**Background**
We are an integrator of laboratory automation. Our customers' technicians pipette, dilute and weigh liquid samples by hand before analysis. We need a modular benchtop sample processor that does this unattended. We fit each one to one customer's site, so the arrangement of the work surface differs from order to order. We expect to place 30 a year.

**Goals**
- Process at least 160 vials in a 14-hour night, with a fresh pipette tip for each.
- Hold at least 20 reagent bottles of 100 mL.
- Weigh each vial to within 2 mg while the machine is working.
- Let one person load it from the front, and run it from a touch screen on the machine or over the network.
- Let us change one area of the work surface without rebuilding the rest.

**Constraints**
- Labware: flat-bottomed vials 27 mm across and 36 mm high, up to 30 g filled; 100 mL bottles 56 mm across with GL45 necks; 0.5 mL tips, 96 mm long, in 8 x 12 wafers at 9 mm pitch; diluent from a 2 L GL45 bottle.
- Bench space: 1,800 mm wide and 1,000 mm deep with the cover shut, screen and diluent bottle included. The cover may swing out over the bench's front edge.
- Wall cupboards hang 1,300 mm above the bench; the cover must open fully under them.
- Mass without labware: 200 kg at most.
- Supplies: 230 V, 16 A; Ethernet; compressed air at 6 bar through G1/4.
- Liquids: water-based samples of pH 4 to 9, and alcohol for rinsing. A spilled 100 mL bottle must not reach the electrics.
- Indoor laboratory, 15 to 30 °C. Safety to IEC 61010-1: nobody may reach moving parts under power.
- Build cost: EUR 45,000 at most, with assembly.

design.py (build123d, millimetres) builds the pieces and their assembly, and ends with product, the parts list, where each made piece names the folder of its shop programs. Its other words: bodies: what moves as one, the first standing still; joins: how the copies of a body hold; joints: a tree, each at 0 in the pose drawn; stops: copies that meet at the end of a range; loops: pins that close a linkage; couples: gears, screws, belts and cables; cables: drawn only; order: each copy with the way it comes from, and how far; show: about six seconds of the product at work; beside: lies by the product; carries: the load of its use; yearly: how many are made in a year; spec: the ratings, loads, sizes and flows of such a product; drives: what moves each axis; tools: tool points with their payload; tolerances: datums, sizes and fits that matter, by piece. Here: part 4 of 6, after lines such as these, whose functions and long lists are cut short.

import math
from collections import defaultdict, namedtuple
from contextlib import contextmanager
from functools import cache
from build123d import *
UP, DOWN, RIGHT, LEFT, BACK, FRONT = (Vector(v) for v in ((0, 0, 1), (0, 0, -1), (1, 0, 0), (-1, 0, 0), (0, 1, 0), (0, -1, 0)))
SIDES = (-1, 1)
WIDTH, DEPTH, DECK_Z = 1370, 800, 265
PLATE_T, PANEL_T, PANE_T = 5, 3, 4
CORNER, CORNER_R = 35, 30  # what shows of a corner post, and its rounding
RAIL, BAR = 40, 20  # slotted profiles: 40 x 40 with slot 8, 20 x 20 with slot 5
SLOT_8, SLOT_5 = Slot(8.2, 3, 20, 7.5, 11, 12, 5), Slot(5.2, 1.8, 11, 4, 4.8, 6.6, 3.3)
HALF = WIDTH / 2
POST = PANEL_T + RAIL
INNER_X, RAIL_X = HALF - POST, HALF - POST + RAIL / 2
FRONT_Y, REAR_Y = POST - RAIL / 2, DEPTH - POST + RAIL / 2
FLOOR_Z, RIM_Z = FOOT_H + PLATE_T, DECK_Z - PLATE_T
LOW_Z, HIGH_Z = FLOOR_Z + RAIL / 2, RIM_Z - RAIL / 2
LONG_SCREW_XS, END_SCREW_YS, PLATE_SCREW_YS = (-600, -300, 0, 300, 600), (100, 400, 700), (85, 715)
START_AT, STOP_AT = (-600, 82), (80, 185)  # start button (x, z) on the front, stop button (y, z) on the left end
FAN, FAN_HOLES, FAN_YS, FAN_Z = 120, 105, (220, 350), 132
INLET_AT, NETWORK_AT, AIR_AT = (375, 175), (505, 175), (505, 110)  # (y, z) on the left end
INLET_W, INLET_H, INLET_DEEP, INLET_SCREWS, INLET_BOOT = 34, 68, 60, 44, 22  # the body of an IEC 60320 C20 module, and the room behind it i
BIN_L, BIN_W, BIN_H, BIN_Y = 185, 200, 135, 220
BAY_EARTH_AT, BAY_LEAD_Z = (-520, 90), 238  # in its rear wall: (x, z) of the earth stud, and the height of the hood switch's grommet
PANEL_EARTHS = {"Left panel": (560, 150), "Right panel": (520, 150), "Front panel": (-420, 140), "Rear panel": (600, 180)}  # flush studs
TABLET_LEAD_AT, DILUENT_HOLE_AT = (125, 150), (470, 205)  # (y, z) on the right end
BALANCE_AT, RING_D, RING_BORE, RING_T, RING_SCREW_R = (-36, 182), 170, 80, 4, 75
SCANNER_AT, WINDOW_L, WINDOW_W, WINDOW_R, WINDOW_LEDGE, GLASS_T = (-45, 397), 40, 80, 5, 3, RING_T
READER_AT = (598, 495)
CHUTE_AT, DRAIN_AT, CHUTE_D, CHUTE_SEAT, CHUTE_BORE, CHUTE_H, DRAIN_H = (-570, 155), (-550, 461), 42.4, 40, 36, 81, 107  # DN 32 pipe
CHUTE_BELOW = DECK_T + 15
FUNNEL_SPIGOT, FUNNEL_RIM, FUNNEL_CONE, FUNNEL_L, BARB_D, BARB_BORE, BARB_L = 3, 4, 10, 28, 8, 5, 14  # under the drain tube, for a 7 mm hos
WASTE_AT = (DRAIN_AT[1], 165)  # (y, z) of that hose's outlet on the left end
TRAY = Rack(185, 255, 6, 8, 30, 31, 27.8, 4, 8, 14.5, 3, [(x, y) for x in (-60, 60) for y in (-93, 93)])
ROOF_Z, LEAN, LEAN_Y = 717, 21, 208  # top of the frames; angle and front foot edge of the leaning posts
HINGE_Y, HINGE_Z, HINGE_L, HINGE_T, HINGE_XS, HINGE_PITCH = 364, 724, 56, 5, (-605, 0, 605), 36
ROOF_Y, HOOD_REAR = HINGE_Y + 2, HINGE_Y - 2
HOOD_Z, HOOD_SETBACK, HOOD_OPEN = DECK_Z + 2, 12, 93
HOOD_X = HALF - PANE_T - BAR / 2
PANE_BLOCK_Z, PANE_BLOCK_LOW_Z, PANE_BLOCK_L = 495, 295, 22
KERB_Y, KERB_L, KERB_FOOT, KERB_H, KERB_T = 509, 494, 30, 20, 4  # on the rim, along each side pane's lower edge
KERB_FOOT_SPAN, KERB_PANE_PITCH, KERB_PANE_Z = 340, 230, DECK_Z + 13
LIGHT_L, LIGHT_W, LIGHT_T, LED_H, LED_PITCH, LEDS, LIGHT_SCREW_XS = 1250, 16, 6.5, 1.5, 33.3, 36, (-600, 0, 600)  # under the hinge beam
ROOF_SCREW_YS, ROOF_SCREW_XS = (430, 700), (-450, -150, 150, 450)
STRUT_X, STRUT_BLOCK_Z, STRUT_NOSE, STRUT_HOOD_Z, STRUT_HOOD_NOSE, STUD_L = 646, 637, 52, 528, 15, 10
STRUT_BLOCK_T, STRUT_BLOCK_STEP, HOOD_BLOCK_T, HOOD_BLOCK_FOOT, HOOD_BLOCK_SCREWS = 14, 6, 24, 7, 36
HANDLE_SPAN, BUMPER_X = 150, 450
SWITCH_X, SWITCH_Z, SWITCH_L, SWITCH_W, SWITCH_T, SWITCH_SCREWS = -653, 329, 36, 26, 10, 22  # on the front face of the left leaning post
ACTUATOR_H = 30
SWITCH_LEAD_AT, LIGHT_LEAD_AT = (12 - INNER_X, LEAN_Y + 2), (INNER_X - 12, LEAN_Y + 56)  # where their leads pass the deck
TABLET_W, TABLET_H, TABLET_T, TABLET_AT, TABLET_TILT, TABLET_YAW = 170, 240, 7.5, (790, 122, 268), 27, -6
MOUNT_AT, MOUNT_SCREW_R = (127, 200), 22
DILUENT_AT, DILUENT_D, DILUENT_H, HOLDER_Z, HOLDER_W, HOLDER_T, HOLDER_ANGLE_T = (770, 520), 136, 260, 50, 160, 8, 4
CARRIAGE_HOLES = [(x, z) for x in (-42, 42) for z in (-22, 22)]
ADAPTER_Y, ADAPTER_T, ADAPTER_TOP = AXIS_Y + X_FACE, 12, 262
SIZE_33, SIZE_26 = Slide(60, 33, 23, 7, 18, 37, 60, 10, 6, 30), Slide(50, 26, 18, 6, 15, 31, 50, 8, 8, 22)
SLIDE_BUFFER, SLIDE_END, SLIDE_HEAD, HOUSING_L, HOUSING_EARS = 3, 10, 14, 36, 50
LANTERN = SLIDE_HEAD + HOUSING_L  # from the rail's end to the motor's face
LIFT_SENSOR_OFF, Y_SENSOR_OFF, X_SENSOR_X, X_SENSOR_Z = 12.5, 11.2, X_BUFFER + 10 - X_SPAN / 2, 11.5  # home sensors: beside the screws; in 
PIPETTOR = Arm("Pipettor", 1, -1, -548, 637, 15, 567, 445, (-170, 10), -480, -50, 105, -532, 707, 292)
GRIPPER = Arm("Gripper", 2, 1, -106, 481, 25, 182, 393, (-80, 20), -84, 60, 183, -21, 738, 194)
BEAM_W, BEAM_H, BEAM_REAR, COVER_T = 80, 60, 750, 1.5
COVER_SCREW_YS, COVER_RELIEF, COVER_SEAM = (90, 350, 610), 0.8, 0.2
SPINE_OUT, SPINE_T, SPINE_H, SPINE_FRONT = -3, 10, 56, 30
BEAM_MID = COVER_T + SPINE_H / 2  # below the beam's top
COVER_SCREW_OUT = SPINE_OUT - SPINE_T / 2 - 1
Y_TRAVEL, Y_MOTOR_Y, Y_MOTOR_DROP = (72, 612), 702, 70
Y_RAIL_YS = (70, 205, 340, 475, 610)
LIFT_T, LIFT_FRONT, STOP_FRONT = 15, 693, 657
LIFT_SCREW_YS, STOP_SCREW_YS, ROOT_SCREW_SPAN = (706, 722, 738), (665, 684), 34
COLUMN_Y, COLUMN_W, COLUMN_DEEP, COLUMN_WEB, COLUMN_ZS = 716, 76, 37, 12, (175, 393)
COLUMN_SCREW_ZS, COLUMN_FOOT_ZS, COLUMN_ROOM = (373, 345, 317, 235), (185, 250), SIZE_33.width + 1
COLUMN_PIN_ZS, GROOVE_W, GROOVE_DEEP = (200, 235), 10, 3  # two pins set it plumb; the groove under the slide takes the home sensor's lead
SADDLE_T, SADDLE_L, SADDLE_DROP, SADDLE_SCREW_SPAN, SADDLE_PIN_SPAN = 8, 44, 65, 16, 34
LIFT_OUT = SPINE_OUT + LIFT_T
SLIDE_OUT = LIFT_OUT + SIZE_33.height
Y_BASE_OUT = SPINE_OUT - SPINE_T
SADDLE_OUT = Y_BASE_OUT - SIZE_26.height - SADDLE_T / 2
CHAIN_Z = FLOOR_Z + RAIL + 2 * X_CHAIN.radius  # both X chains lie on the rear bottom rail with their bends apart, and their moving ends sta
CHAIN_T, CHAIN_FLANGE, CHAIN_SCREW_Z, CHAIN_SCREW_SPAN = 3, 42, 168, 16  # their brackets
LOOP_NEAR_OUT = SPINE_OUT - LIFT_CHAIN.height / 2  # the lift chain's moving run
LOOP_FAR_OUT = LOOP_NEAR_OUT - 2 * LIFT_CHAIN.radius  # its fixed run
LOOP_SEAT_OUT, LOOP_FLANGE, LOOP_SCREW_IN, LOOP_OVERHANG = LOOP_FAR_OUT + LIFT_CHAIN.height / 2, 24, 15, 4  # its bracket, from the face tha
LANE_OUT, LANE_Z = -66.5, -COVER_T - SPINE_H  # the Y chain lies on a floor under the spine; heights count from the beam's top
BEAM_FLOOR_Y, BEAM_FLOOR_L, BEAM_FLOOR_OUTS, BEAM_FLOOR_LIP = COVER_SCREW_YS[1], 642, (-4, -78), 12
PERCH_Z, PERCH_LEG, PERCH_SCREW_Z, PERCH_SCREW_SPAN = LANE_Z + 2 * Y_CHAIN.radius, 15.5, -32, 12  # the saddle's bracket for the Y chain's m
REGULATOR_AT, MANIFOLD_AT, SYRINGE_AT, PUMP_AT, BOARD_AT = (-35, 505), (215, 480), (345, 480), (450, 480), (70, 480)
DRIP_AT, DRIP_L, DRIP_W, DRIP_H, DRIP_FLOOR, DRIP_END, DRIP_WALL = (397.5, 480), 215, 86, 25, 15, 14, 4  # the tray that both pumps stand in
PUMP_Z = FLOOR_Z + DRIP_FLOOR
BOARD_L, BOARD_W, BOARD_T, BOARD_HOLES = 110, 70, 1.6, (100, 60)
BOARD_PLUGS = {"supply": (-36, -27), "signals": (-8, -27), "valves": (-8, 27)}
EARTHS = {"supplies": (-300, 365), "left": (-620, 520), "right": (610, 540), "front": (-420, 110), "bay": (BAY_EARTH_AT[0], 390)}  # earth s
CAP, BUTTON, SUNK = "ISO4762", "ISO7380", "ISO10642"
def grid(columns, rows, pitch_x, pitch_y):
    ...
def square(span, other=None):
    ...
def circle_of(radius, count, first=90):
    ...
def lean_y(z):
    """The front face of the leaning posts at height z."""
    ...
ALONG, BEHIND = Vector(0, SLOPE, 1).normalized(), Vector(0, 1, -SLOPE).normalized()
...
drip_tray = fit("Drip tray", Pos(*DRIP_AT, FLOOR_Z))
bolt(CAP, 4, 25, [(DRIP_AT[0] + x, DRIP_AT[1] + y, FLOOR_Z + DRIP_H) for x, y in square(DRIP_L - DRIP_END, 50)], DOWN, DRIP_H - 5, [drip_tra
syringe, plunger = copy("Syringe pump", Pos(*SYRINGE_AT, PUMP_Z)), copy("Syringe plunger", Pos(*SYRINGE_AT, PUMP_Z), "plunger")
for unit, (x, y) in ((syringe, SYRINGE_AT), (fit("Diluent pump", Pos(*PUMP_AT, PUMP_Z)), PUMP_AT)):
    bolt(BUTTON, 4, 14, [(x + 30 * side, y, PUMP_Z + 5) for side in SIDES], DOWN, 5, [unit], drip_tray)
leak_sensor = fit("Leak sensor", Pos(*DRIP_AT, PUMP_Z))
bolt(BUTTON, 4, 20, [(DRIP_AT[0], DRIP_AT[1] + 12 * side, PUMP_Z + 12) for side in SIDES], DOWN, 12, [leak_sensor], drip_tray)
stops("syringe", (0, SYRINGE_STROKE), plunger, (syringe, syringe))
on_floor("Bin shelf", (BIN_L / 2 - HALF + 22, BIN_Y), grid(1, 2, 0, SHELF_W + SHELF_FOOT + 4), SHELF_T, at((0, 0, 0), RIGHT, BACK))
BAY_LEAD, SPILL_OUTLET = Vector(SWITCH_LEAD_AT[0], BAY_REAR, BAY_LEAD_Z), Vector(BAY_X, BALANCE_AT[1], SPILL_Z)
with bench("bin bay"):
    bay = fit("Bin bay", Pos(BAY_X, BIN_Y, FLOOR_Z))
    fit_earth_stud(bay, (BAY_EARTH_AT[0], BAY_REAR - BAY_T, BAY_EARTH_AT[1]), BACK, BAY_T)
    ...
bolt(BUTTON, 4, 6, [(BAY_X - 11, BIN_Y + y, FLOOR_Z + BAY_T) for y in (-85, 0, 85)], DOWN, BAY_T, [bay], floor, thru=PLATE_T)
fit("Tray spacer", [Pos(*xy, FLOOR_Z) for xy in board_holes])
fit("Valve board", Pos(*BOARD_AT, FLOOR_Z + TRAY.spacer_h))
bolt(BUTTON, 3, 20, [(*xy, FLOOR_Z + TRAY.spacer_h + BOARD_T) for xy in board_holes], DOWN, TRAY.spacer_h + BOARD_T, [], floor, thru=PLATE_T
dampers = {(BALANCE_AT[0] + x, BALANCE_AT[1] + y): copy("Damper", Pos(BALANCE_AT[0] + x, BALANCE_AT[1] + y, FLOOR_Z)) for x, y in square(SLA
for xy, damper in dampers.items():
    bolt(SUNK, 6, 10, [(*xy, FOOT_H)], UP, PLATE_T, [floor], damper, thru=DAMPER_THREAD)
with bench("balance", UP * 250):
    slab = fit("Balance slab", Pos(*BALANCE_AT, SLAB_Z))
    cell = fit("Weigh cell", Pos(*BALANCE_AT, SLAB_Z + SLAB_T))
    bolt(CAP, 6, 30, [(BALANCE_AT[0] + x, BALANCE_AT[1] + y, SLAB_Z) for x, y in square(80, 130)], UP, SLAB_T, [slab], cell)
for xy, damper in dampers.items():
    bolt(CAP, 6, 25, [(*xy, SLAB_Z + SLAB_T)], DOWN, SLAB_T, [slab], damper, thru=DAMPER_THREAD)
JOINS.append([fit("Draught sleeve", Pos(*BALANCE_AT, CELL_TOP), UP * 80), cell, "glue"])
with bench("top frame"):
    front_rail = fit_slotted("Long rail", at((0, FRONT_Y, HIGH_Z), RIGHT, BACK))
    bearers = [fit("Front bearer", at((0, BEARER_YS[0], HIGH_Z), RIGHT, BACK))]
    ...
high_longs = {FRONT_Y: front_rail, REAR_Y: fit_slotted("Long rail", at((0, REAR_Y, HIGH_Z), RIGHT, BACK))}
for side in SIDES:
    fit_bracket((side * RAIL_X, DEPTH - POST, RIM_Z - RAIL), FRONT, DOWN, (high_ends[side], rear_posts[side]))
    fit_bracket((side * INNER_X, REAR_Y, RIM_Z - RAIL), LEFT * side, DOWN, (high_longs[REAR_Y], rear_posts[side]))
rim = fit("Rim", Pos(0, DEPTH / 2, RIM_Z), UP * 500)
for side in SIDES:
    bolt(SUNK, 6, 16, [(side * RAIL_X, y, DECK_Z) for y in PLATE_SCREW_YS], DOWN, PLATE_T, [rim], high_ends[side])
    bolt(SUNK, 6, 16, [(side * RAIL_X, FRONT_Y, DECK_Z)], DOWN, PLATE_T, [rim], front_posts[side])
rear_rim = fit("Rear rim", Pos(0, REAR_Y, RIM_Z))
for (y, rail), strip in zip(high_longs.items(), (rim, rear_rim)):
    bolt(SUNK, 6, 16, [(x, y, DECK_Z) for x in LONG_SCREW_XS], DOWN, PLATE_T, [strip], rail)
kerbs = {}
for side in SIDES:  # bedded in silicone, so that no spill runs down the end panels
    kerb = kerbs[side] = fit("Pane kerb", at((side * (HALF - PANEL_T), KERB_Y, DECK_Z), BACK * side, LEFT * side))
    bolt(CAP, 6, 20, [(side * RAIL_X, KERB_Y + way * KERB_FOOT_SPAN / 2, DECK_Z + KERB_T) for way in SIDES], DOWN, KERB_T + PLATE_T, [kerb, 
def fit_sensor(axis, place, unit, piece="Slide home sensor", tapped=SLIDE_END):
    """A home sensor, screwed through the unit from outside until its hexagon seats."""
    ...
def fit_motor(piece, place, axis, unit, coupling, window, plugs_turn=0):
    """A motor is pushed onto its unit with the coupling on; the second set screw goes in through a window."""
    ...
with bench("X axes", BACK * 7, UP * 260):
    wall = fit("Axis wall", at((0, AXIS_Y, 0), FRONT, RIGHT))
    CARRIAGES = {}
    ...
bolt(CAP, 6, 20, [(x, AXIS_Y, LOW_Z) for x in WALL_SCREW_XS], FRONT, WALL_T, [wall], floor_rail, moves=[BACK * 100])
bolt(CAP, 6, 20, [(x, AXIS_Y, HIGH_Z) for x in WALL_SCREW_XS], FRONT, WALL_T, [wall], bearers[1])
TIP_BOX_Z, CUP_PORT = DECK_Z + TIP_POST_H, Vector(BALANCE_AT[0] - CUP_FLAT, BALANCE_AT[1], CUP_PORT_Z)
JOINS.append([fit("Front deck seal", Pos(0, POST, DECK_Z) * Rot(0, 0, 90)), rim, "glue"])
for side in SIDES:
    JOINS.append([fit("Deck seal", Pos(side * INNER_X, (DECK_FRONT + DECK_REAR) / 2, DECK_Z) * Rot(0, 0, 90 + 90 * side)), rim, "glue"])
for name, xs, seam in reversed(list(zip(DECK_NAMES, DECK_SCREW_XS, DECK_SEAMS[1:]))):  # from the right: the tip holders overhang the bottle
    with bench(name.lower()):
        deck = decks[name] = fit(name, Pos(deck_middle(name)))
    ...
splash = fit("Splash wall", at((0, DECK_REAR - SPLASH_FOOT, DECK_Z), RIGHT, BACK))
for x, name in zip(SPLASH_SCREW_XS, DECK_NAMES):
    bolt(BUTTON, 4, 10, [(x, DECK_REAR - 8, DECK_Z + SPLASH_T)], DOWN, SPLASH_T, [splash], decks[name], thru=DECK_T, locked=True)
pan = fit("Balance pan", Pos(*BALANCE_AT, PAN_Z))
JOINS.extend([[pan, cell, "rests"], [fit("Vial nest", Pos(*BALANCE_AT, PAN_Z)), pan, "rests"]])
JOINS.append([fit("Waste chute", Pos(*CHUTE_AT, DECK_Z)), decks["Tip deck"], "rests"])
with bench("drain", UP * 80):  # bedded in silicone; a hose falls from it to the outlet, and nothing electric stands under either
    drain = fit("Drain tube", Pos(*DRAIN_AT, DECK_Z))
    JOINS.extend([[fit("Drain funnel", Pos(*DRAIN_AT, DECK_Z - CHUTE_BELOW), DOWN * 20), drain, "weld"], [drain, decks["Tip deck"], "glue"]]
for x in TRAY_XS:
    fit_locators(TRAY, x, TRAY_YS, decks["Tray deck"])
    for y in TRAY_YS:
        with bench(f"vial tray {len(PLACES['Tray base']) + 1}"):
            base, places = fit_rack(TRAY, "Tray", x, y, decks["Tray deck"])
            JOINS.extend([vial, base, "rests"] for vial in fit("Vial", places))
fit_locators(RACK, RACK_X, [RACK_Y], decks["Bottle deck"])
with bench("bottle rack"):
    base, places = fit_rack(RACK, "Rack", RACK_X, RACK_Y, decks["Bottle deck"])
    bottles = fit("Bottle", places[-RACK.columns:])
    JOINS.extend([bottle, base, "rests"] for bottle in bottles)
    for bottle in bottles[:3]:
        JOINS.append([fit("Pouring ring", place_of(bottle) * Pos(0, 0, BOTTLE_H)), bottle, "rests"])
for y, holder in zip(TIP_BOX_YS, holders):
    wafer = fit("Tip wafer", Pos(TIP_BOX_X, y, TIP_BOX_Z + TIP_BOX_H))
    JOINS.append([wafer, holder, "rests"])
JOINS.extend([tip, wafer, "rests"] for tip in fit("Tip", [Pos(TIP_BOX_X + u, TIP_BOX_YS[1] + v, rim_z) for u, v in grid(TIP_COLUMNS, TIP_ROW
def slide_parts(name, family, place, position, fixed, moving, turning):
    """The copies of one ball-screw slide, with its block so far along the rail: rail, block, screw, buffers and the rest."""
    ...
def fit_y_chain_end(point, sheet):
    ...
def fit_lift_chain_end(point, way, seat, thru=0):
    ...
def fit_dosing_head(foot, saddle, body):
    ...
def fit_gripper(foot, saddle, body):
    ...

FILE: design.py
def fit_arm(arm):
    out, z_name, y_name = RIGHT * arm.side, f"Z{arm.number}", f"Y{arm.number}"
    carriage, beam, tool = (f"{arm.name} {part}" for part in ("carriage", "beam", "head"))
    mid, block_z, x = arm.top - BEAM_MID, lift_block_z(arm), lambda distance: across(arm, distance)
    # the column: lift slide, motor, channel and adapter
    lift_name = f"{arm.name} lift"
    foot_z = arm.lift_top - SLIDE_END - rail_length(lift_name)
    rail, lift_block, screw, buffers, rest = slide_parts(lift_name, "Lift", at((x(SLIDE_OUT), COLUMN_Y, foot_z), UP, -out), block_z - foot_z, carriage, beam, f"{z_name} motor")
    put([rail, lift_block, screw, *buffers, *rest])
    fit_sensor(z_name, Pos(x(SLIDE_OUT - SIZE_33.axis), COLUMN_Y + LIFT_SENSOR_OFF, arm.lift_top - SLIDE_END), rail)
    flange = at((x(SLIDE_OUT - SIZE_33.axis), COLUMN_Y, foot_z - LANTERN), UP, -out)
    case, rotor = fit_motor("Z motor", flange, z_name, rail, "Slide coupling", -out, 90 + 90 * arm.side)
    column = fit("Column", at((x(SLIDE_OUT + COLUMN_WEB), COLUMN_Y, sum(COLUMN_ZS) / 2), -out, UP), out * 50, body=carriage)
    bolt(CAP, 5, 12, [(x(SLIDE_OUT + COLUMN_WEB), COLUMN_Y + way * SIZE_33.holes / 2, z) for z in COLUMN_SCREW_ZS for way in SIDES], -out, 6, [column], rail, sink=6, thru=SIZE_33.floor)
    adapter = fit(f"{arm.name} adapter", at((arm.carriage_x, ADAPTER_Y + ADAPTER_T, arm.axis_z), FRONT, RIGHT), FRONT * 30, body=carriage)
    pin([(x(SLIDE_OUT + COLUMN_WEB / 2), ADAPTER_Y, z) for z in COLUMN_PIN_ZS], BACK, ADAPTER_T, adapter, column)
    for distance, thru in ((SLIDE_OUT + COLUMN_WEB / 2, 0), (SLIDE_OUT - 16, (COLUMN_W - COLUMN_ROOM) / 2)):
        bolt(CAP, 5, 12, [(x(distance), ADAPTER_Y, z) for z in COLUMN_FOOT_ZS], BACK, 6, [adapter], column, sink=6, thru=thru)
    plate = fit(f"{arm.name} lift plate", at((x(SPINE_OUT), (LIFT_FRONT + BEAM_REAR) / 2, arm.top), out, UP), out * -30, body=beam)
    bolt(CAP, 5, 16, [(x(SPINE_OUT), COLUMN_Y + u, block_z + v) for u, v in square(SIZE_33.holes)], out, LIFT_T - 6, [plate], lift_block, sink=6)
    pin([(x(SPINE_OUT), COLUMN_Y + way * SIZE_33.holes / 2, block_z) for way in SIDES], out, LIFT_T, plate, lift_block)
    fit_lift_chain_end((x(SPINE_OUT), arm.loop_y, lift_chain_z(arm)), -out, plate)
    behind = ADAPTER_Y + ADAPTER_T
    with bench(f"lift chain bracket {arm.number}", BACK * 100):
        bracket = fit(f"{arm.name} lift chain bracket", at((x(LOOP_SEAT_OUT + CHAIN_T), behind, arm.loop_z), DOWN * arm.side, BACK), body=carriage)
        fit_lift_chain_end((x(LOOP_SEAT_OUT), arm.loop_y, arm.loop_z), -out, bracket, CHAIN_T)
    bolt(BUTTON, 4, 10, [(x(LOOP_SEAT_OUT + LOOP_SCREW_IN), behind + CHAIN_T, arm.loop_z + way * CHAIN_SCREW_SPAN / 2) for way in SIDES], FRONT, CHAIN_T, [bracket], adapter, thru=ADAPTER_T)
    joint(z_name, "slide", carriage, beam, (x(LIFT_OUT), COLUMN_Y, block_z), UP, arm.lift)
    stops(z_name, arm.lift, lift_block, buffers)
    joint(f"{z_name} motor", "hinge", carriage, f"{z_name} motor", flange.position, DOWN)
    COUPLES.append({"follows": f"{z_name} motor", "drive": z_name, "ratio": 360 / SIZE_33.lead, "between": [screw, lift_block], "unit": True})
    drive(z_name, [case, rotor], 220, 400, 150, brake=True)  # the drive is set to push down with 40 N at most: with the beam's weight, 100 N seat a tip
    # the beam: Y slide with its gearbox and motor on the spine, then the tool
    with bench(beam, out * -60):
        apex = Vector(x(Y_BASE_OUT - SIZE_26.axis), Y_MOTOR_Y, mid)
        place = at((x(Y_BASE_OUT), Y_MOTOR_Y - Y_GEAR, mid), FRONT, -out)
        rail, y_block, screw, buffers, rest = slide_parts("Y slide", "Y slide", place, Y_MOTOR_Y - Y_GEAR - arm.tool_y, beam, tool, f"{y_name} screw")
        gearbox, pinion = copy("Mitre gearbox", Pos(apex), beam), copy("Mitre pinion", at(apex, UP, -out), f"{y_name} motor")
        put([rail, y_block, screw, *buffers, *rest, gearbox, pinion, copy("Y slide bearing pair", Pos(apex + DOWN * 28), beam)])
        fit_sensor(y_name, at((apex.X, Y_MOTOR_Y - Y_GEAR - rail_length("Y slide"), mid + Y_SENSOR_OFF), FRONT), rail)
        case, rotor = fit_motor("Y motor", at(apex + DOWN * Y_MOTOR_DROP, UP, -out), y_name, gearbox, "Slide coupling", -out)
        if arm is GRIPPER:
            fit_tie("Cable tie", place_of(case) * Pos(0, 0, -1), case)
        spine = fit("Spine", at((x(Y_BASE_OUT), (SPINE_FRONT + BEAM_REAR) / 2, mid), out, BACK), out * 30, body=beam)
        bolt(CAP, 4, 10, [(x(SPINE_OUT), y, mid + way * SIZE_26.holes / 2) for y in Y_RAIL_YS for way in SIDES], -out, 5.5, [spine], rail, sink=SPINE_T - 5.5, thru=SIZE_26.floor)
        saddle = fit("Saddle", at((x(SADDLE_OUT), arm.tool_y, mid), -out, FRONT * arm.side), out * -30, body=tool)
        face = x(SADDLE_OUT - SADDLE_T / 2)
        bolt(CAP, 4, 12, [(face, arm.tool_y + u, mid + v) for u, v in square(SIZE_26.holes)], out, SADDLE_T / 2, [saddle], y_block, sink=SADDLE_T / 2)
        pin([(face, arm.tool_y, mid + way * SIZE_26.holes / 2) for way in SIDES], out, SADDLE_T, saddle, y_block)
        with bench(f"saddle bracket {arm.number}", out * -30):
            perch = fit("Saddle bracket", at((face, arm.tool_y, arm.top + PERCH_Z), BACK * arm.side, -out), body=tool)
            fit_y_chain_end((x(LANE_OUT), arm.tool_y, arm.top + PERCH_Z), perch)
        bolt(BUTTON, 3, 6, [Vector(face, arm.tool_y + way * PERCH_SCREW_SPAN / 2, arm.top + PERCH_SCREW_Z) - out * COVER_T for way in SIDES], out, COVER_T, [perch], saddle, thru=SADDLE_T)
        with bench(f"beam floor {arm.number}", DOWN * 30):
            beam_floor = fit("Beam floor", at((arm.face, BEAM_FLOOR_Y, arm.top + LANE_Z), BACK * arm.side, -out), body=beam)
            fit_y_chain_end((x(LANE_OUT), BEAM_FLOOR_Y, arm.top + LANE_Z), beam_floor)
        bolt(BUTTON, 3, 6, [(x(COVER_SCREW_OUT), y, arm.top + LANE_Z - COVER_T) for y in COVER_SCREW_YS], UP, COVER_T, [beam_floor], spine)
        tool_point = (fit_gripper if arm is GRIPPER else fit_dosing_head)(Vector(x(SADDLE_OUT), arm.tool_y, arm.top - SADDLE_DROP), saddle, tool)
        stop = fit("Stop block", at((x(SPINE_OUT), (STOP_FRONT + LIFT_FRONT) / 2, mid), out, UP * arm.side), out * 30, body=beam)
        rows = [(STOP_SCREW_YS[0], 0), *[(y, way * ROOT_SCREW_SPAN / 2) for y in STOP_SCREW_YS for way in SIDES]]
        bolt(CAP, 5, 16, [(x(LIFT_OUT), y, mid + z) for y, z in rows], -out, LIFT_T - 6, [stop], spine, sink=6, thru=SPINE_T)
    bolt(CAP, 5, 16, [(x(LIFT_OUT), y, mid + way * ROOT_SCREW_SPAN / 2) for y in LIFT_SCREW_YS for way in SIDES], -out, LIFT_T - 6, [plate], spine, sink=6, thru=SPINE_T)
    cover = fit(f"{arm.name} beam cover", Pos(x(-BEAM_W / 2), arm.front, arm.top), UP * 70, body=beam)
    bolt(BUTTON, 3, 6, [(x(COVER_SCREW_OUT), y, arm.top) for y in COVER_SCREW_YS], DOWN, COVER_T, [cover], spine)
    span = [end - arm.tool_y for end in Y_TRAVEL]
    joint(y_name, "slide", beam, tool, (apex.X, arm.tool_y, mid), BACK, span)
    stops(y_name, span, y_block, buffers[::-1])
    joint(f"{y_name} screw", "hinge", beam, f"{y_name} screw", apex, FRONT)
    joint(f"{y_name} motor", "hinge", beam, f"{y_name} motor", apex, UP)
    COUPLES.append({"follows": f"{y_name} screw", "drive": y_name, "ratio": 360 / SIZE_26.lead, "between": [screw, y_block], "unit": True})
    COUPLES.append({"follows": f"{y_name} motor", "drive": f"{y_name} screw", "ratio": 1, "between": [pinion, screw], "unit": True})
    drive(y_name, [case, rotor], 130, 260, 250)
    return adapter, tool_point


TOOLS = []
for arm in (PIPETTOR, GRIPPER):
    with bench(f"{arm.name} arm", BACK * 1, UP * 420):
        adapter, tool_point = fit_arm(arm)
    TOOLS.append(tool_point)
    behind = ADAPTER_Y + ADAPTER_T
    bolt(CAP, 5, 20, [(arm.carriage_x + x, behind, arm.axis_z + z) for x, z in CARRIAGE_HOLES], FRONT, ADAPTER_T, [adapter], CARRIAGES[arm.name])
    pin([(arm.carriage_x + x, behind, arm.axis_z) for x, _ in CARRIAGE_HOLES[::2]], FRONT, ADAPTER_T, adapter, CARRIAGES[arm.name], pulled=True)
    with bench(f"chain bracket {arm.number}", BACK * 150):
        bracket = fit("Chain bracket", at((arm.chain_x, behind, CHAIN_Z), RIGHT, BACK), body=BODY_OF[adapter])
        fit_x_chain_end((arm.chain_x, REAR_Y, CHAIN_Z), bracket, CHAIN_T)
    bolt(BUTTON, 4, 10, [(arm.chain_x + side * CHAIN_SCREW_SPAN / 2, behind + CHAIN_T, CHAIN_SCREW_Z) for side in SIDES], FRONT, CHAIN_T, [bracket], adapter, thru=ADAPTER_T)

# 7. Leaning posts and roof frame
ROOF_MID, BEAM_Y = ROOF_Z - RAIL / 2, ROOF_Y + RAIL / 2
leans = {}
for side, hand in zip(SIDES, ("Left", "Right")):
    post = leans[side] = fit_slotted(f"{hand} leaning post", at(on_lean(side * RAIL_X, (DECK_Z + ROOF_Z - RAIL) / 2), ALONG, RIGHT))
    join_cores(SLOT_8, [(side * RAIL_X, round(on_lean(0, DECK_Z).Y) + 3, RIM_Z - RAIL)], UP, [high_ends[side], rim], post, grip=PLATE_T)
switch_seat = Vector(SWITCH_X, lean_y(SWITCH_Z), SWITCH_Z)
switch = copy("Hood switch", at(switch_seat, -BEHIND, RIGHT))
switch_plug = copy("Hood switch plug", at(switch_seat - BEHIND * SWITCH_T / 2 - ALONG * SWITCH_L / 2, -ALONG))
put([switch, switch_plug], -BEHIND * 20)
bolt(SUNK, 4, 16, [switch_seat + ALONG * way * SWITCH_SCREWS / 2 - BEHIND * SWITCH_T for way in SIDES], BEHIND, SWITCH_T, [switch], leans[-1], in_slot=False)
with bench("roof frame"):
    hinge_beam = fit_slotted("Cross rail", at((0, BEAM_Y, ROOF_MID), RIGHT, BACK))
    roof_rails = {}
    for side, piece in zip(SIDES, ("Left roof rail", "Right roof rail")):
        roof_rails[side] = fit_slotted(piece, at((side * RAIL_X, (ROOF_Y + DEPTH - POST) / 2, ROOF_MID), BACK, RIGHT), RIGHT * side * 60)
        join_cores(SLOT_8, [(side * (HALF - PANEL_T), BEAM_Y, ROOF_MID)], LEFT * side, [roof_rails[side]], hinge_beam)
    light = fit("Light strip", at((0, BEAM_Y, ROOF_Z - RAIL), DOWN, RIGHT), DOWN * 20)
    bolt(BUTTON, 4, 16, [(x, BEAM_Y, ROOF_Z - RAIL - LIGHT_T) for x in LIGHT_SCREW_XS], UP, LIGHT_T, [light], hinge_beam)
roof_rear = fit_slotted("Long rail", at((0, REAR_Y, ROOF_MID), RIGHT, BACK))
for side in SIDES:
    join_cores(SLOT_8, [(side * RAIL_X, ROOF_Y + 9, ROOF_Z)], DOWN, [roof_rails[side]], leans[side])
    fit_bracket((side * RAIL_X, DEPTH - POST, ROOF_Z - RAIL), FRONT, DOWN, (roof_rails[side], rear_posts[side]))
    fit_bracket((side * INNER_X, REAR_Y, ROOF_Z - RAIL), LEFT * side, DOWN, (roof_rear, rear_posts[side]))


# 8. Panels and fixed panes
def fit_pane_block(foot, way, outward, post, in_slot=None, strip=None):
    """A block on a post's face, or on the strip over a rail, that takes a pane's screw; gives it with that screw's place on the pane's inner face."""
    clip = fit("Pane block", at(foot, way, -outward), way * 20)
    length, grip, through = (20, 7 + PLATE_T, [clip, strip]) if strip else (16, 7, [clip])
    bolt(CAP, 6, length, [Vector(foot) + way * PANE_BLOCK_L], -way, grip, through, post, sink=PANE_BLOCK_L - 7, in_slot=in_slot)
    return clip, Vector(foot) + way * PANE_BLOCK_L / 2 + outward * RAIL / 2


rear_blocks = [fit_pane_block((side * INNER_X, REAR_Y, z), LEFT * side, BACK, rear_posts[side]) for side in SIDES for z in (PANE_BLOCK_LOW_Z, PANE_BLOCK_Z)]
rear_blocks += [fit_pane_block((x, REAR_Y, DECK_Z), UP, BACK, high_longs[REAR_Y], strip=rear_rim) for x in ROOF_SCREW_XS]  # along its lower edge
for side in SIDES:
    outward = RIGHT * side
    blocks = [fit_pane_block((side * RAIL_X, DEPTH - POST, PANE_BLOCK_Z), FRONT, outward, rear_posts[side]),
              fit_pane_block(on_lean(side * RAIL_X, PANE_BLOCK_Z + 10) + BEHIND * RAIL / 2, BEHIND, outward, leans[side], False)]
    with bench("right end" if side > 0 else "left end", outward * 100):
        panel = fit("Right panel" if side > 0 else "Left panel", at((side * (HALF - PANEL_T / 2) - PANEL_T / 2, DEPTH / 2, 0), RIGHT, BACK))
        fit_earth_stud(panel, (side * HALF, *PANEL_EARTHS[piece_of(panel)]), -outward)
        if side < 0:
            for piece, yz, nut in (("Stop button", STOP_AT, "Panel nut M22"), ("Network socket", NETWORK_AT, "Panel nut M22"), ("Air inlet", AIR_AT, "Panel nut M16"),
                                   ("Waste outlet", WASTE_AT, "Panel nut M16")):
                fit_panel_part(piece, (-HALF, *yz), LEFT, nut)
            inlet = fit("Mains inlet", at((-HALF, *INLET_AT), LEFT, FRONT), LEFT * 50)
            bolt(BUTTON, 3, 6, [(-HALF - 3, INLET_AT[0] + way * INLET_SCREWS / 2, INLET_AT[1]) for way in SIDES], RIGHT, 3, [inlet], panel, thru=PANEL_T)
            boot = fit("Inlet boot", at((INLET_DEEP - HALF, *INLET_AT), LEFT, BACK), RIGHT * 30)
            JOINS.append([boot, inlet, "press"])
            fit_tie("Boot tie", place_of(boot) * Pos(0, 0, 10), boot)
        else:
            for y in FAN_YS:
                fan = fit("Fan", at((HALF - PANEL_T, y, FAN_Z), LEFT, BACK), LEFT * 30)
                guard = fit("Fan guard", at((HALF, y, FAN_Z), RIGHT, BACK), RIGHT * 30)
                bolt(SUNK, 4, 16, [(HALF + 5, y + u, FAN_Z + v) for u, v in square(FAN_HOLES)], LEFT, 5 + PANEL_T, [guard, panel], fan)
            JOINS.extend([grommet, panel, "snap"] for grommet in fit("Grommet", [at((HALF, *yz), RIGHT) for yz in (TABLET_LEAD_AT, DILUENT_HOLE_AT)], RIGHT * 20))
            mount = copy("Tablet mount", Pos(HALF, *MOUNT_AT))
            cradle, tablet, screen = (copy(piece, TABLET_PLACE) for piece in ("Tablet cradle", "Tablet", "Tablet screen"))
            put([mount, cradle, tablet, screen], RIGHT * 40)
            JOINS.append([screen, tablet, "glue"])
            backing = fit("Backing plate", at((HALF - PANEL_T - PLATE_T, *MOUNT_AT), RIGHT, BACK), LEFT * 20)
            bolt(BUTTON, 4, 14, [(HALF - PANEL_T - PLATE_T, MOUNT_AT[0] + u, MOUNT_AT[1] + v) for u, v in circle_of(MOUNT_SCREW_R, 3, -90)], RIGHT, PANEL_T + PLATE_T, [backing, panel], mount, thru=6)
    for z, rail in ((LOW_Z, low_ends[side]), (HIGH_Z, high_ends[side])):
        ys = [y for y in END_SCREW_YS if not (side > 0 and z == HIGH_Z and y < MOUNT_AT[0])] + [POST + 37] * (side > 0 and z == HIGH_Z)
        bolt(BUTTON, 8, 12, [(side * HALF, y, z) for y in ys], -outward, PANEL_T, [panel], rail)
    pane = fit("Side pane", at((side * (HALF - PANEL_T + PANE_T / 2) - PANE_T / 2, 0, 0), RIGHT, BACK), outward * 10, UP * 470)
    screw_pane(6, [(side * (HALF - PANEL_T + PANE_T), y, ROOF_MID) for y in ROOF_SCREW_YS], -outward, pane, roof_rails[side])
    for clip, point in blocks:
        screw_pane(6, [point + outward * PANE_T], -outward, pane, clip)
    screw_pane(4, [(side * (HALF - PANEL_T + PANE_T), KERB_Y + y, KERB_PANE_Z) for y, _ in grid(3, 1, KERB_PANE_PITCH, 0)], -outward, pane, kerbs[side], KERB_T)
angle = fit("Holder angle", at((HALF, DILUENT_AT[1], HOLDER_Z), BACK, RIGHT), RIGHT * 30)
bolt(BUTTON, 6, 16, [(HALF + HOLDER_ANGLE_T, DILUENT_AT[1] + side * 27, LOW_Z) for side in SIDES], LEFT, HOLDER_ANGLE_T + PANEL_T, [angle, panel], low_ends[1])
holder = fit("Bottle holder", Pos(*DILUENT_AT, HOLDER_Z), RIGHT * 30)
bolt(BUTTON, 4, 12, [(HALF + 9, DILUENT_AT[1] + y, HOLDER_Z + HOLDER_T) for y in (-62, -42, 42, 62)], DOWN, HOLDER_T, [holder], angle, thru=HOLDER_ANGLE_T)
with bench("diluent", UP * 280):
    put([copy("Diluent bottle", Pos(*DILUENT_AT, 0)), copy("Diluent", Pos(*DILUENT_AT, 3.5))])
    fit("Bottle cap", Pos(*DILUENT_AT, DILUENT_H))
for piece, y, outward in (("Front panel", FRONT_Y, FRONT), ("Rear panel", REAR_Y, BACK)):
    face = y + outward.Y * (RAIL / 2 + PANEL_T)
    with bench(piece.lower(), outward * 40):
        panel = fit(piece, at((0, max(face, PANEL_T), 0), FRONT, RIGHT))
        fit_earth_stud(panel, (PANEL_EARTHS[piece][0], face, PANEL_EARTHS[piece][1]), -outward)
        if outward == FRONT:
            fit_panel_part("Start button", (START_AT[0], 0, START_AT[1]), FRONT, "Panel nut M16")
    for z, rail in ((LOW_Z, low_longs[y]), (HIGH_Z, high_longs[y])):
        bolt(BUTTON, 8, 12, [(x, face, z) for x in LONG_SCREW_XS], -outward, PANEL_T, [panel], rail)
waste_bin = fit("Waste bin", Pos(-HALF, BIN_Y, LOW_Z + RAIL / 2), LEFT * (BIN_L + 10), body="bin")
joint("bin", "slide", "frame", "bin", (-HALF, BIN_Y, LOW_Z + RAIL / 2), LEFT, (0, BIN_L), comes_out=True)
stops("bin", (0,), waste_bin, ("Left panel-1",))
rear_face = DEPTH - PANEL_T + PANE_T
pane = fit("Rear wall", at((0, rear_face, 0), FRONT, RIGHT), BACK * 30)
screw_pane(6, [(x, rear_face, ROOF_MID) for x in LONG_SCREW_XS], FRONT, pane, roof_rear)
for clip, point in rear_blocks:
    screw_pane(6, [point + BACK * PANE_T], FRONT, pane, clip)
pane = fit("Roof pane", Pos(0, ROOF_Y, ROOF_Z))
for y, rail in ((BEAM_Y, hinge_beam), (REAR_Y, roof_rear)):
    screw_pane(6, [(x, y, ROOF_Z + PANE_T) for x in ROOF_SCREW_XS], DOWN, pane, rail)
for side in SIDES:
    screw_pane(6, [(side * RAIL_X, y, ROOF_Z + PANE_T) for y in ROOF_SCREW_YS], DOWN, pane, roof_rails[side])

# 9. The hood
HOOD_TOP, HOOD_LOW, HOOD_MID, SILL_Y, UPRIGHT_Y = ROOF_Z - BAR / 2, HOOD_Z + BAR / 2, (ROOF_Z + HOOD_Z) / 2, PANE_T + BAR / 2, CORNER + BAR / 2
STAY_AHEAD = HOOD_SETBACK + BAR / BEHIND.Y
hood_bars, fixed_leaves = {}, {}


def fit_bar(piece, place, *moves):
    return fit_slotted(piece, place, *moves, slot=SLOT_5, body="hood")


with bench("hood", UP * 3, FRONT * 450):
    hinge_rail = fit_bar("Hood hinge rail", at((0, HOOD_REAR - BAR, HOOD_TOP), RIGHT, BACK))
    for side, hand in zip(SIDES, ("Left", "Right")):
        x, outward = side * HOOD_X, RIGHT * side
        top = fit_bar(f"{hand} hood top bar", at((x, (CORNER + HOOD_REAR) / 2, HOOD_TOP), BACK, RIGHT), outward * 30)
        join_cores(SLOT_5, [(x + side * BAR / 2, HOOD_REAR - 1.5 * BAR, HOOD_TOP)], -outward, [top], hinge_rail)
        upright = fit_bar("Hood upright", Pos(x, UPRIGHT_Y, HOOD_MID), DOWN * 30)
        stay = fit_bar("Hood stay", at(on_lean(x, HOOD_MID, BAR, STAY_AHEAD), ALONG, RIGHT), DOWN * 30)
        bottom = fit_bar("Hood bottom bar", at((x, CORNER + SAWN["Hood bottom bar"][2] / 2, HOOD_LOW), BACK, RIGHT), DOWN * 30)
        for bar, z, way, drift in ((top, ROOF_Z, DOWN, -3), (bottom, HOOD_Z, UP, 3)):
            join_cores(SLOT_5, [(x, UPRIGHT_Y, z)], way, [bar], upright)
            join_cores(SLOT_5, [(x, round(on_lean(x, z + way.Z * BAR, BAR, STAY_AHEAD).Y) + drift, z)], way, [bar], stay)
        post = fit("Hood post", Pos(side * HALF, 0, HOOD_MID) * Rot(0, 90 + 90 * side, 0), FRONT * 30, body="hood")
        bolt(CAP, 4, 20, [(x, CORNER + BAR, HOOD_MID + way * 150) for way in SIDES], FRONT, BAR - SLOT_5.deep, [upright], post, sink=SLOT_5.deep)
        bracket = fit("Hood strut block", at((side * (STRUT_X + STUD_L), CORNER + BAR, STRUT_HOOD_Z), outward, BACK), BACK * 20, body="hood")
        bolt(CAP, 4, 12, [(x, CORNER + BAR + HOOD_BLOCK_FOOT, STRUT_HOOD_Z + way * HOOD_BLOCK_SCREWS / 2) for way in SIDES], FRONT, HOOD_BLOCK_FOOT, [bracket], upright, locked=True)
        tap(bracket, (side * (STRUT_X + STUD_L), *STRUT_HOOD), outward, 6, 7)
        hood_bars[side] = (top, bottom, stay)
    for piece, z, k in (("Hood header", HOOD_TOP, 0), ("Hood sill", HOOD_LOW, 1)):
        hood_bars[piece] = fit_bar(piece, at((0, SILL_Y, z), RIGHT, BACK), FRONT * 30)
        for side in SIDES:
            fit_bracket((side * (HOOD_X - BAR / 2), PANE_T + BAR, z), LEFT * side, BACK, (hood_bars[piece], hood_bars[side][k]), small=True, body="hood")
    centre = on_lean(BAR / 2 - HOOD_X, SWITCH_Z + 8, BAR, STAY_AHEAD)  # face to face with the switch
    actuator = fit("Switch actuator", at(centre, RIGHT, BEHIND), RIGHT * 20, body="hood")
    bolt(BUTTON, 4, 35, [centre + ALONG * way * SWITCH_SCREWS / 2 + RIGHT * ACTUATOR_H for way in SIDES], LEFT, ACTUATOR_H, [actuator], hood_bars[-1][2])
    bumpers = fit("Hood bumper", [Pos(side * BUMPER_X, SILL_Y, DECK_Z) for side in SIDES], DOWN * 20, body="hood")
    JOINS.extend([bumper, hood_bars["Hood sill"], "glue"] for bumper in bumpers)
    for x in HINGE_XS:
        leaf, fixed_leaves[x] = copy("Hood hinge leaf", Pos(x, HINGE_Y, HINGE_Z), "hood"), copy("Fixed hinge leaf", Pos(x, HINGE_Y, HINGE_Z))
        put([leaf, fixed_leaves[x]], UP * 20)
        bolt(BUTTON, 5, 25, [(x + way * HINGE_PITCH / 2, HOOD_REAR - BAR, ROOF_Z - BAR) for way in SIDES], UP, BAR, [hinge_rail], leaf, thru=HINGE_T)
for x, leaf in fixed_leaves.items():
    bolt(BUTTON, 6, 16, [(x + way * HINGE_PITCH / 2, BEAM_Y, ROOF_Z + HINGE_T) for way in SIDES], DOWN, HINGE_T, [leaf], hinge_beam)
joint("hood", "hinge", "frame", "hood", (0, HINGE_Y, HINGE_Z), LEFT, (0, HOOD_OPEN), holds_by=["Strut tube-1", "Strut rod-1"])

for side, hand in zip(SIDES, ("left", "right")):
    low, high, outward = Vector(side * STRUT_X, *STRUT_HOOD), Vector(side * STRUT_X, *STRUT_FRAME), RIGHT * side
    tube, piston = copy("Strut tube", at(low, high - low, RIGHT), f"{hand} strut"), copy("Strut rod", at(high, low - high, RIGHT), f"{hand} strut rod")
    locks = [copy("Strut lock", place_of(piston), f"{hand} strut rod")] if side < 0 else []  # one is enough, and leaves a hand for the hood
    JOINS.extend([lock, piston, "snap"] for lock in locks)
    put([tube, piston, *locks, copy("Ball stud", at(low, outward), "hood"), copy("Ball stud", at(high, -outward))], outward * -22, FRONT * 360)
    centre = on_lean(side * INNER_X, STRUT_BLOCK_Z)
    bracket = fit("Frame strut block", at(centre, -outward, BEHIND), outward * -20)
    tap(bracket, high - outward * STUD_L, -outward, 6, 7, thru=STRUT_BLOCK_T - STRUT_BLOCK_STEP)
    bolt(BUTTON, 6, 16, [centre + ALONG * way * 14 - outward * STRUT_BLOCK_T for way in SIDES], outward, STRUT_BLOCK_T - STRUT_BLOCK_STEP, [bracket], leans[side], sink=STRUT_BLOCK_STEP, locked=True)
    joint(f"{hand} strut", "hinge", "hood", f"{hand} strut", low, RIGHT)
    joint(f"{hand} strut rod", "slide", f"{hand} strut", f"{hand} strut rod", low, (high - low).normalized())
    LOOPS.append({"between": [f"{hand} strut rod", "frame"], "at": xyz(high), "axis": xyz(RIGHT)})
STOPS += [{"joint": "hood", "at": 0, "between": [bumpers[0], rim]}, {"joint": "hood", "at": HOOD_OPEN, "between": ["Strut rod-1", "Strut tube-1"]}]
pane = fit("Hood top pane", Pos(0, HOOD_REAR, ROOF_Z) * Rot(0, 0, 180), body="hood")
for y, bar in ((SILL_Y, hood_bars["Hood header"]), (HOOD_REAR - 1.5 * BAR, hinge_rail)):
    screw_pane(4, [(x, y, ROOF_Z + PANE_T) for x in ROOF_SCREW_XS], DOWN, pane, bar)
for side in SIDES:
    screw_pane(4, [(side * HOOD_X, 180, ROOF_Z + PANE_T)], DOWN, pane, hood_bars[side][0])
for side in SIDES:
    (top, bottom, stay), face = hood_bars[side], side * HALF
    pane = fit("Hood side pane", at((face - (side + 1) * PANE_T / 2, 0, 0), RIGHT, BACK), RIGHT * side * 6, UP * 470, body="hood")
    for bar, points in ((top, [(65, HOOD_TOP), (290, HOOD_TOP)]), (bottom, [(65, HOOD_LOW)]), (stay, [tuple(on_lean(0, z, BAR, STAY_AHEAD))[1:] for z in (HOOD_LOW + 40, PANE_BLOCK_Z)])):
        screw_pane(4, [(face, y, z) for y, z in points], LEFT * side, pane, bar)
pane = fit("Front pane", at((0, PANE_T, 0), FRONT, RIGHT), FRONT * 30, body="hood")
for z, piece in ((HOOD_TOP, "Hood header"), (HOOD_LOW, "Hood sill")):
    screw_pane(4, [(x, 0, z) for x in LONG_SCREW_XS], BACK, pane, hood_bars[piece])
handle = fit("Handle", Pos(0, 0, HOOD_LOW), FRONT * 30, body="hood")
bolt(CAP, 4, 16, [(side * HANDLE_SPAN / 2, -36, HOOD_LOW) for side in SIDES], BACK, 6 + PANE_T, [handle, pane], hood_bars["Hood sill"], sink=30)


def tidied(steps):
    """The order without empty steps, and without groups of one."""
    out = []
    for step in steps:
        if "group" in step:
            out.append({**step, "steps": tidied(step["steps"])})
        elif step["put"] and step["put"][0].startswith("@") and len(out[-1]["steps"]) == 1:
            out.append({**step, "put": out.pop()["steps"][0]["put"]})
        elif step["put"]:
            out.append(step)
    return out


# ---------------------------------------------------------------- cables and tubes, mostly
# Inside the base they are tied into looms; the ties are left off

CABLES = []
BROWN, BLUE, EARTH, RED, DARK_LEAD, GREY_LEAD, VIOLET, ORANGE, YELLOW, WHITE_LEAD = (
    f"{colour} plastic" for colour in ("#7a4a24", "#2a62c9", "#9fc02a", "#d3203c", "#202226", "#8f959b", "#6a3d9a", "#e8742a", "#f2b21c", "#f1f2f3"))
LOOM_Z, TRUNK_Y, REAR_TRUNK_Y = 170, 345, 535  # the looms' height and lanes inside the base
HARNESS_X, RISER_Y, RISER_OUT = 540, 738, (LOOP_NEAR_OUT + LOOP_FAR_OUT) / 2


def lead(d, finish, *way):
    """A cable in straight runs and bends. A name on the way is the body that holds the points after it; a fourth number is a corner's bend."""
    body, corners = "frame", []
    for item in way:
        if isinstance(item, str):
            body = item
        elif not corners or (Vector(*tuple(item)[:3]) - corners[-1][1]).length > 1:
            corners.append((body, Vector(*tuple(item)[:3]), (*item, 4.5 * d)[3]))
    through = [[corners[0][0], corners[0][1], corners[1][1] - corners[0][1]]]
    for k, (body, corner, bend) in enumerate(corners[1:-1], 1):
        before, after = corner - corners[k - 1][1], corners[k + 1][1] - corner
        bend = min(bend, before.length / (1.05 if k == 1 else 2), after.length / (1.05 if k == len(corners) - 2 else 2))
        for point, heading in ((corner - before.normalized() * bend, before), (corner + after.normalized() * bend, after)):
            if (point - through[-1][1]).length > 0.5:
                through.append([body, point, heading])
    through.append([corners[-1][0], corners[-1][1], corners[-1][1] - corners[-2][1]])
    CABLES.append({"d": d, "finish": finish, "through": [[body, [round(v, 1) for v in point], xyz(heading.normalized())] for body, point, heading in through]})


def twin(d, start, *way):
    """Two cores side by side."""
    for finish, side in ((RED, -1), (DARK_LEAD, 1)):
        lead(d, finish, *[Vector(point) + Vector(1, 1, 0 if k in (0, len(way)) else 1) * side * 0.4 * d for k, point in enumerate((start, *way))])


def terminal(module, side, along=0):
    """A terminal on the front (-1) or rear (1) shoulder of a unit on the rail."""
    module = module if "-" in module else f"{module}-1"
    _, length, height = MODULES[piece_of(module)]
    return place_of(module).position + (along, side * (length / 2 - 7), height - 6)


def board_plug(name):
    return Vector(BOARD_AT) + (*BOARD_PLUGS[name], FLOOR_Z + TRAY.spacer_h + BOARD_T)


def down_to(end, z, *via):
    """Along a loom at height z, and down into a terminal."""
    return [*[(x, y, z) for x, y in via], (end.X, end.Y, z), end]


def jumper(d, finish, start, end, z, *via):
    lead(d, finish, start, (start.X, start.Y, z), *down_to(end, z, *via))


# Mains and earth
supply_earth, left_earth, right_earth, front_earth, bay_earth = (Vector(*xy, FLOOR_Z + 1) for xy in EARTHS.values())
inlet_back = Vector(INLET_DEEP - HALF, *INLET_AT)
for finish, side in ((BROWN, -1), (BLUE, 1)):
    lead(3, finish, inlet_back + (0, 7 * side, 6), inlet_back + (INLET_BOOT - 6, 2 * side, 1.5), *down_to(terminal("Breaker", -1, -9 * side), INLET_AT[1] + 1.5, (-520, INLET_AT[0] + 2 * side)))
    for supply, z in (("Logic supply", 160), ("Motor supply", 175)):
        jumper(3, finish, terminal("Breaker", 1, -9 * side), terminal(supply, -1, 5 * side - 10), z + 3 * side)
lead(3, EARTH, inlet_back + DOWN * 7, inlet_back + (INLET_BOOT - 6, 0, -2), *down_to(LUGS["Floor plate"] + LEFT * 5.5, INLET_AT[1] - 2, (-585, INLET_AT[0])))
jumper(3, EARTH, supply_earth + FRONT * 5, terminal("Terminal block", -1, -28), 196)
for supply, along, z in (("Logic supply", -23, 186), ("Motor supply", -18, 191)):  # the row begins with three bridged earth terminals, one for each wire
    jumper(3, EARTH, terminal("Terminal block", -1, along), terminal(supply, -1, 5), z)
for start, inward, end, via in ((LUGS["Left panel"], RIGHT, left_earth + BACK * 5, ()), (LUGS["Right panel"], LEFT, right_earth + FRONT * 5, ()),
                                (LUGS["Rear panel"], FRONT, right_earth + BACK * 5, ((660, 710), (660, 570))),
                                (LUGS["Front panel"], BACK, front_earth + FRONT * 5, ()), (DECK_EARTH + BACK, BACK, front_earth + BACK * 5, ()),
                                (LUGS["Bin bay"], BACK, bay_earth + FRONT * 5, ())):
    start += DOWN * 5.5
    lead(3, EARTH, start, start + inward * 15 if inward == BACK else start + inward * 28, *down_to(end, start.Z, *via))

# 48 V through the contactor to the drives; 24 V through the fused terminals, and on through the safety relay to all else that moves
drives = [f"Stepper drive-{k}" for k in range(1, 7)]
for finish, side in ((RED, -1), (DARK_LEAD, 1)):
    jumper(3, finish, terminal("Motor supply", 1, 6 * side), terminal("Contactor", 1, 6 * side), LOOM_Z + 3 * side)
    jumper(3, finish, terminal("Logic supply", 1, 6 * side), terminal("Terminal block", 1, 6 * side), LOOM_Z + 12 + 3 * side)
    jumper(3, finish, terminal("Contactor", -1, 6 * side - 8), terminal(drives[0], -1, 3 * side - 7), LOOM_Z + 3 * side, (-200, TRUNK_Y), (320, TRUNK_Y))
    for first, second in zip(drives, drives[1:]):
        jumper(3, finish, terminal(first, -1, 3 * side - 7), terminal(second, -1, 3 * side - 7), 125 + 3 * side)
for along, end, via in ((-10, terminal("Safety relay", -1, 7), ()), (10, terminal("Network switch", 1, -9), ((-70, TRUNK_Y + 10), (150, TRUNK_Y + 10))),
                        (20, terminal("Controller", 1, -44), ((-70, TRUNK_Y + 15), (200, TRUNK_Y + 15))), (27, terminal("USB supply", 1), ((-70, TRUNK_Y + 20), (250, TRUNK_Y + 20)))):
    jumper(4, GREY_LEAD, terminal("Terminal block", -1, along), end, LOOM_Z - 10, *via)
lead(4, GREY_LEAD, (BALANCE_AT[0] - 55, BALANCE_AT[1], 150), *down_to(terminal("Terminal block", -1), 150, (-150, BALANCE_AT[1])))
lead(4, GREY_LEAD, (SCANNER_AT[0] - 30, SCANNER_AT[1], 228), *down_to(terminal("Terminal block", 1, -14), 228, (-130, SCANNER_AT[1])))
lead(4, GREY_LEAD, (READER_AT[0], READER_AT[1] + 6, DECK_Z), *down_to(terminal("Terminal block", 1, 15), 218, (READER_AT[0], READER_AT[1] + 6), (-60, 520)))
twin(2.5, terminal("Safety relay", 1, 7), terminal("Safety relay", 1, 7) + UP * 25, *down_to(terminal("Switched terminals", 1, -10), terminal("Safety relay", 1).Z + 25))
jumper(4, GREY_LEAD, terminal("Switched terminals", -1, 10), board_plug("supply"), 130, (-100, 400))
jumper(3, GREY_LEAD, terminal("Switched terminals", 1, -2), Vector(*REGULATOR_AT, FLOOR_Z + 105) + (-16, -16, 0), 150)  # the dump valve
enables = [terminal(name, -1, 2) for name in drives]
jumper(2.5, YELLOW, terminal("Switched terminals", -1, -5), enables[0], LOOM_Z + 10, (-130, TRUNK_Y), (320, TRUNK_Y))
for first, second in zip(enables, enables[1:]):
    jumper(2.5, YELLOW, first, second, 133)

# CAN with the 24 V logic pair, from the controller to the drives; CAN and switched 24 V to the pumps
stations = [terminal("Controller", -1, 44), *[terminal(name, -1, 8) for name in drives]]
for first, second in zip(stations, stations[1:]):
    jumper(3.5, VIOLET, first, second, 140)
for along, end in ((30, Vector(*SYRINGE_AT, PUMP_Z + 135) + (0, 20, 0)), (38, Vector(*PUMP_AT, PUMP_Z + 70) + (-18, -18, 0))):
    jumper(5, VIOLET, terminal("Controller", 1, along), end, LOOM_Z + 30)
    switched, z = terminal("Switched terminals", 1, along - 26), LOOM_Z + along - 8
    twin(2, switched, (switched.X, switched.Y, z), *down_to(end + BACK * 1.5, z, (280, 470)))
jumper(3, GREY_LEAD, terminal("Controller", 1, 20), Vector(*DRIP_AT, PUMP_Z + 12), 130, (DRIP_AT[0], 400))  # the leak sensor

# Stop circuit
lead(4, YELLOW, (40 - HALF, *STOP_AT), *down_to(terminal("Safety relay", -1, -7), STOP_AT[1], (-480, STOP_AT[0]), (-480, TRUNK_Y)))
lead(3, GREY_LEAD, (START_AT[0], 28, START_AT[1]), (START_AT[0], 90, START_AT[1]), (-470, 90, START_AT[1]), *down_to(terminal("Safety relay", -1, -2), 178, (-470, 90), (-470, TRUNK_Y - 10)))
outlet = place_of(switch_plug).position - ALONG * 22
lead(3, YELLOW, outlet, outlet - ALONG * 12, (*SWITCH_LEAD_AT, DECK_Z + 12), *down_to(terminal("Safety relay", 1, -7), BAY_LEAD_Z, SWITCH_LEAD_AT, (BAY_LEAD.X, 380)))
jumper(3, GREY_LEAD, terminal("Safety relay", 1), terminal("Contactor", 1, 16), 155)  # the delayed contacts
jumper(3, GREY_LEAD, terminal("Safety relay", -1, 2), terminal("Controller", 1, -34), LOOM_Z + 16, (-160, TRUNK_Y + 5), (200, TRUNK_Y + 5))  # the signal contact

# Network, tablet, valve board, light and fans
lead(5, ORANGE, (30 - HALF, *NETWORK_AT), *down_to(terminal("Network switch", 1, 9), NETWORK_AT[1], (-600, NETWORK_AT[0]), (-560, REAR_TRUNK_Y), (140, REAR_TRUNK_Y)))
jumper(5, ORANGE, terminal("Network switch", -1, 9), terminal("Controller", -1, -20), 125)
lead(5, ORANGE, (BALANCE_AT[0] + 55, BALANCE_AT[1], 150), *down_to(terminal("Network switch", -1, -9), 150, (110, BALANCE_AT[1])))
lead(5, ORANGE, (SCANNER_AT[0] + 30, SCANNER_AT[1], 228), *down_to(terminal("Network switch", 1), 228, (100, SCANNER_AT[1])))
lead(5, ORANGE, (*READER_AT, DECK_Z), *down_to(terminal("Network switch", -1), 205, READER_AT))
socket, below = (TABLET_PLACE * Pos(0, -TABLET_H / 2, -TABLET_T / 2)).position, -Plane(TABLET_PLACE).y_dir
lead(3, WHITE_LEAD, socket, socket + below * 40, (800, -20, 2, 60), (725, -30, 2, 30), (725, 110, 60, 50), (712, *TABLET_LEAD_AT), *down_to(terminal("USB supply", -1, 3), TABLET_LEAD_AT[1], (380, TABLET_LEAD_AT[0])))
jumper(3, WHITE_LEAD, terminal("Controller", -1, 10), terminal("USB supply", -1, -3), 115)
jumper(5, GREY_LEAD, terminal("Controller", 1, -20), board_plug("signals"), 130)
jumper(5, GREY_LEAD, board_plug("valves"), Vector(*MANIFOLD_AT, FLOOR_Z + 58) + (-25, 15, 0), 115)
behind_post = [(INNER_X + 4, lean_y(z) + RAIL / BEHIND.Y + 4, z) for z in (645, 315)]
twin(1.5, (LIGHT_L / 2, BEAM_Y, ROOF_Z - RAIL - 4), (635, BEAM_Y, ROOF_Z - RAIL - 4), (636, BEAM_Y + 28, 664), *behind_post, (*LIGHT_LEAD_AT, DECK_Z + 20),
     *down_to(terminal("Controller", 1, 10), 198, LIGHT_LEAD_AT))
for along, y in zip((-8, 0), FAN_YS):
    twin(1.5, (HALF - PANEL_T - 25, y + 54, FAN_Z + 44), *down_to(terminal("Controller", 1, along), FAN_Z + 44, (600, y + 54)))

# Air from the inlet to the manifold; diluent from the bottle to its pump and, as the system liquid, to the syringe's valve; waste from the drain and from the spill cup
air_z = FLOOR_Z + 85
lead(6, BLUE, (24 - HALF, *AIR_AT), (-625, *AIR_AT), (-580, REAR_TRUNK_Y, air_z), (-135, REAR_TRUNK_Y, air_z), (-90, REGULATOR_AT[1], air_z), (REGULATOR_AT[0] - 20, REGULATOR_AT[1], air_z))
lead(6, BLUE, (REGULATOR_AT[0] + 20, REGULATOR_AT[1], air_z), (20, REGULATOR_AT[1], air_z), (70, 527, air_z), (140, 527, air_z), (140, MANIFOLD_AT[1] + 20, 36), (MANIFOLD_AT[0] - 36, MANIFOLD_AT[1] + 20, 36))
pump_head, syringe_valve = Vector(*PUMP_AT, PUMP_Z + 96), Vector(*SYRINGE_AT, PUMP_Z + 135) + FRONT * 25
for side, end in ((1, pump_head + RIGHT * 12), (-1, syringe_valve + LEFT * 8)):
    x, y, hole_y, hole_z = DILUENT_AT[0], DILUENT_AT[1] + side, DILUENT_HOLE_AT[0] + side, DILUENT_HOLE_AT[1]
    lead(2, "clear", (x, y, 6), (x, y, 335, 50), (885, 480 + side, 320, 60), (880, 440 + side, 190, 60), (720, 440 + side, hole_z), (700, hole_y, hole_z), *down_to(end, hole_z, (600, hole_y)))
lead(10, "clear", (*DRAIN_AT, DECK_Z - CHUTE_BELOW - FUNNEL_L), (*DRAIN_AT, WASTE_AT[1] + 5, 35), (-625, *WASTE_AT), (36 - HALF, *WASTE_AT))
lead(10, "clear", CUP_PORT + LEFT * (4 + BARB_L), CUP_PORT + LEFT * 60, SPILL_OUTLET + RIGHT * 60, SPILL_OUTLET + RIGHT * 18)


# The X motors and the X axes' home sensors
def plug_ends(axis):
    """The last two points of a motor's power cable and of its encoder cable."""
    on_plugs = Plane(PLUGS[axis]).from_local_coords
    return [on_plugs((12, 0, 90)), on_plugs((12, 0, 66))], [on_plugs((17, ELBOWS[axis[0]] * reach, 10)) for reach in (24, 14)]


def from_drive(number, along, z):
    start = terminal(drives[number - 1], 1, along)
    return [start, (start.X, start.Y, z)]


power, encoder = plug_ends("X1")
lead(5, DARK_LEAD, *from_drive(1, -6, 160), (200, REAR_TRUNK_Y + 8, 160), (power[0].X, REAR_TRUNK_Y + 8, 160), *power)
lead(3, GREY_LEAD, *from_drive(1, 4, 190), (200, REAR_TRUNK_Y + 8, 190), (encoder[0].X, REAR_TRUNK_Y + 8, 190), (encoder[0].X, encoder[0].Y, 190), *encoder)
lead(2.5, GREY_LEAD, *from_drive(1, 10, 196), (200, REAR_TRUNK_Y + 8, 196), (SENSORS["X1"].X, REAR_TRUNK_Y + 8, 196), (SENSORS["X1"].X, 570, SENSORS["X1"].Z), SENSORS["X1"])
power, encoder = plug_ends("X2")
lead(5, DARK_LEAD, *from_drive(4, -6, power[0].Z), (power[0].X, 420, power[0].Z), *power)
lead(3, GREY_LEAD, *from_drive(4, 4, 138), (encoder[0].X - 6, 420, 138), (encoder[0].X - 6, encoder[0].Y, 138), *encoder)
lead(2.5, GREY_LEAD, *from_drive(4, 10, SENSORS["X2"].Z), (SENSORS["X2"].X, 420, SENSORS["X2"].Z), SENSORS["X2"])


def tie_bundle(piece, body, start, end):
    """A tie round the middle of a bundle's straight run."""
    start, end = Vector(start), Vector(end)
    ORDER.append({"put": [copy(piece, at((start + end) / 2, end - start), body)], "in_place": "tied"})
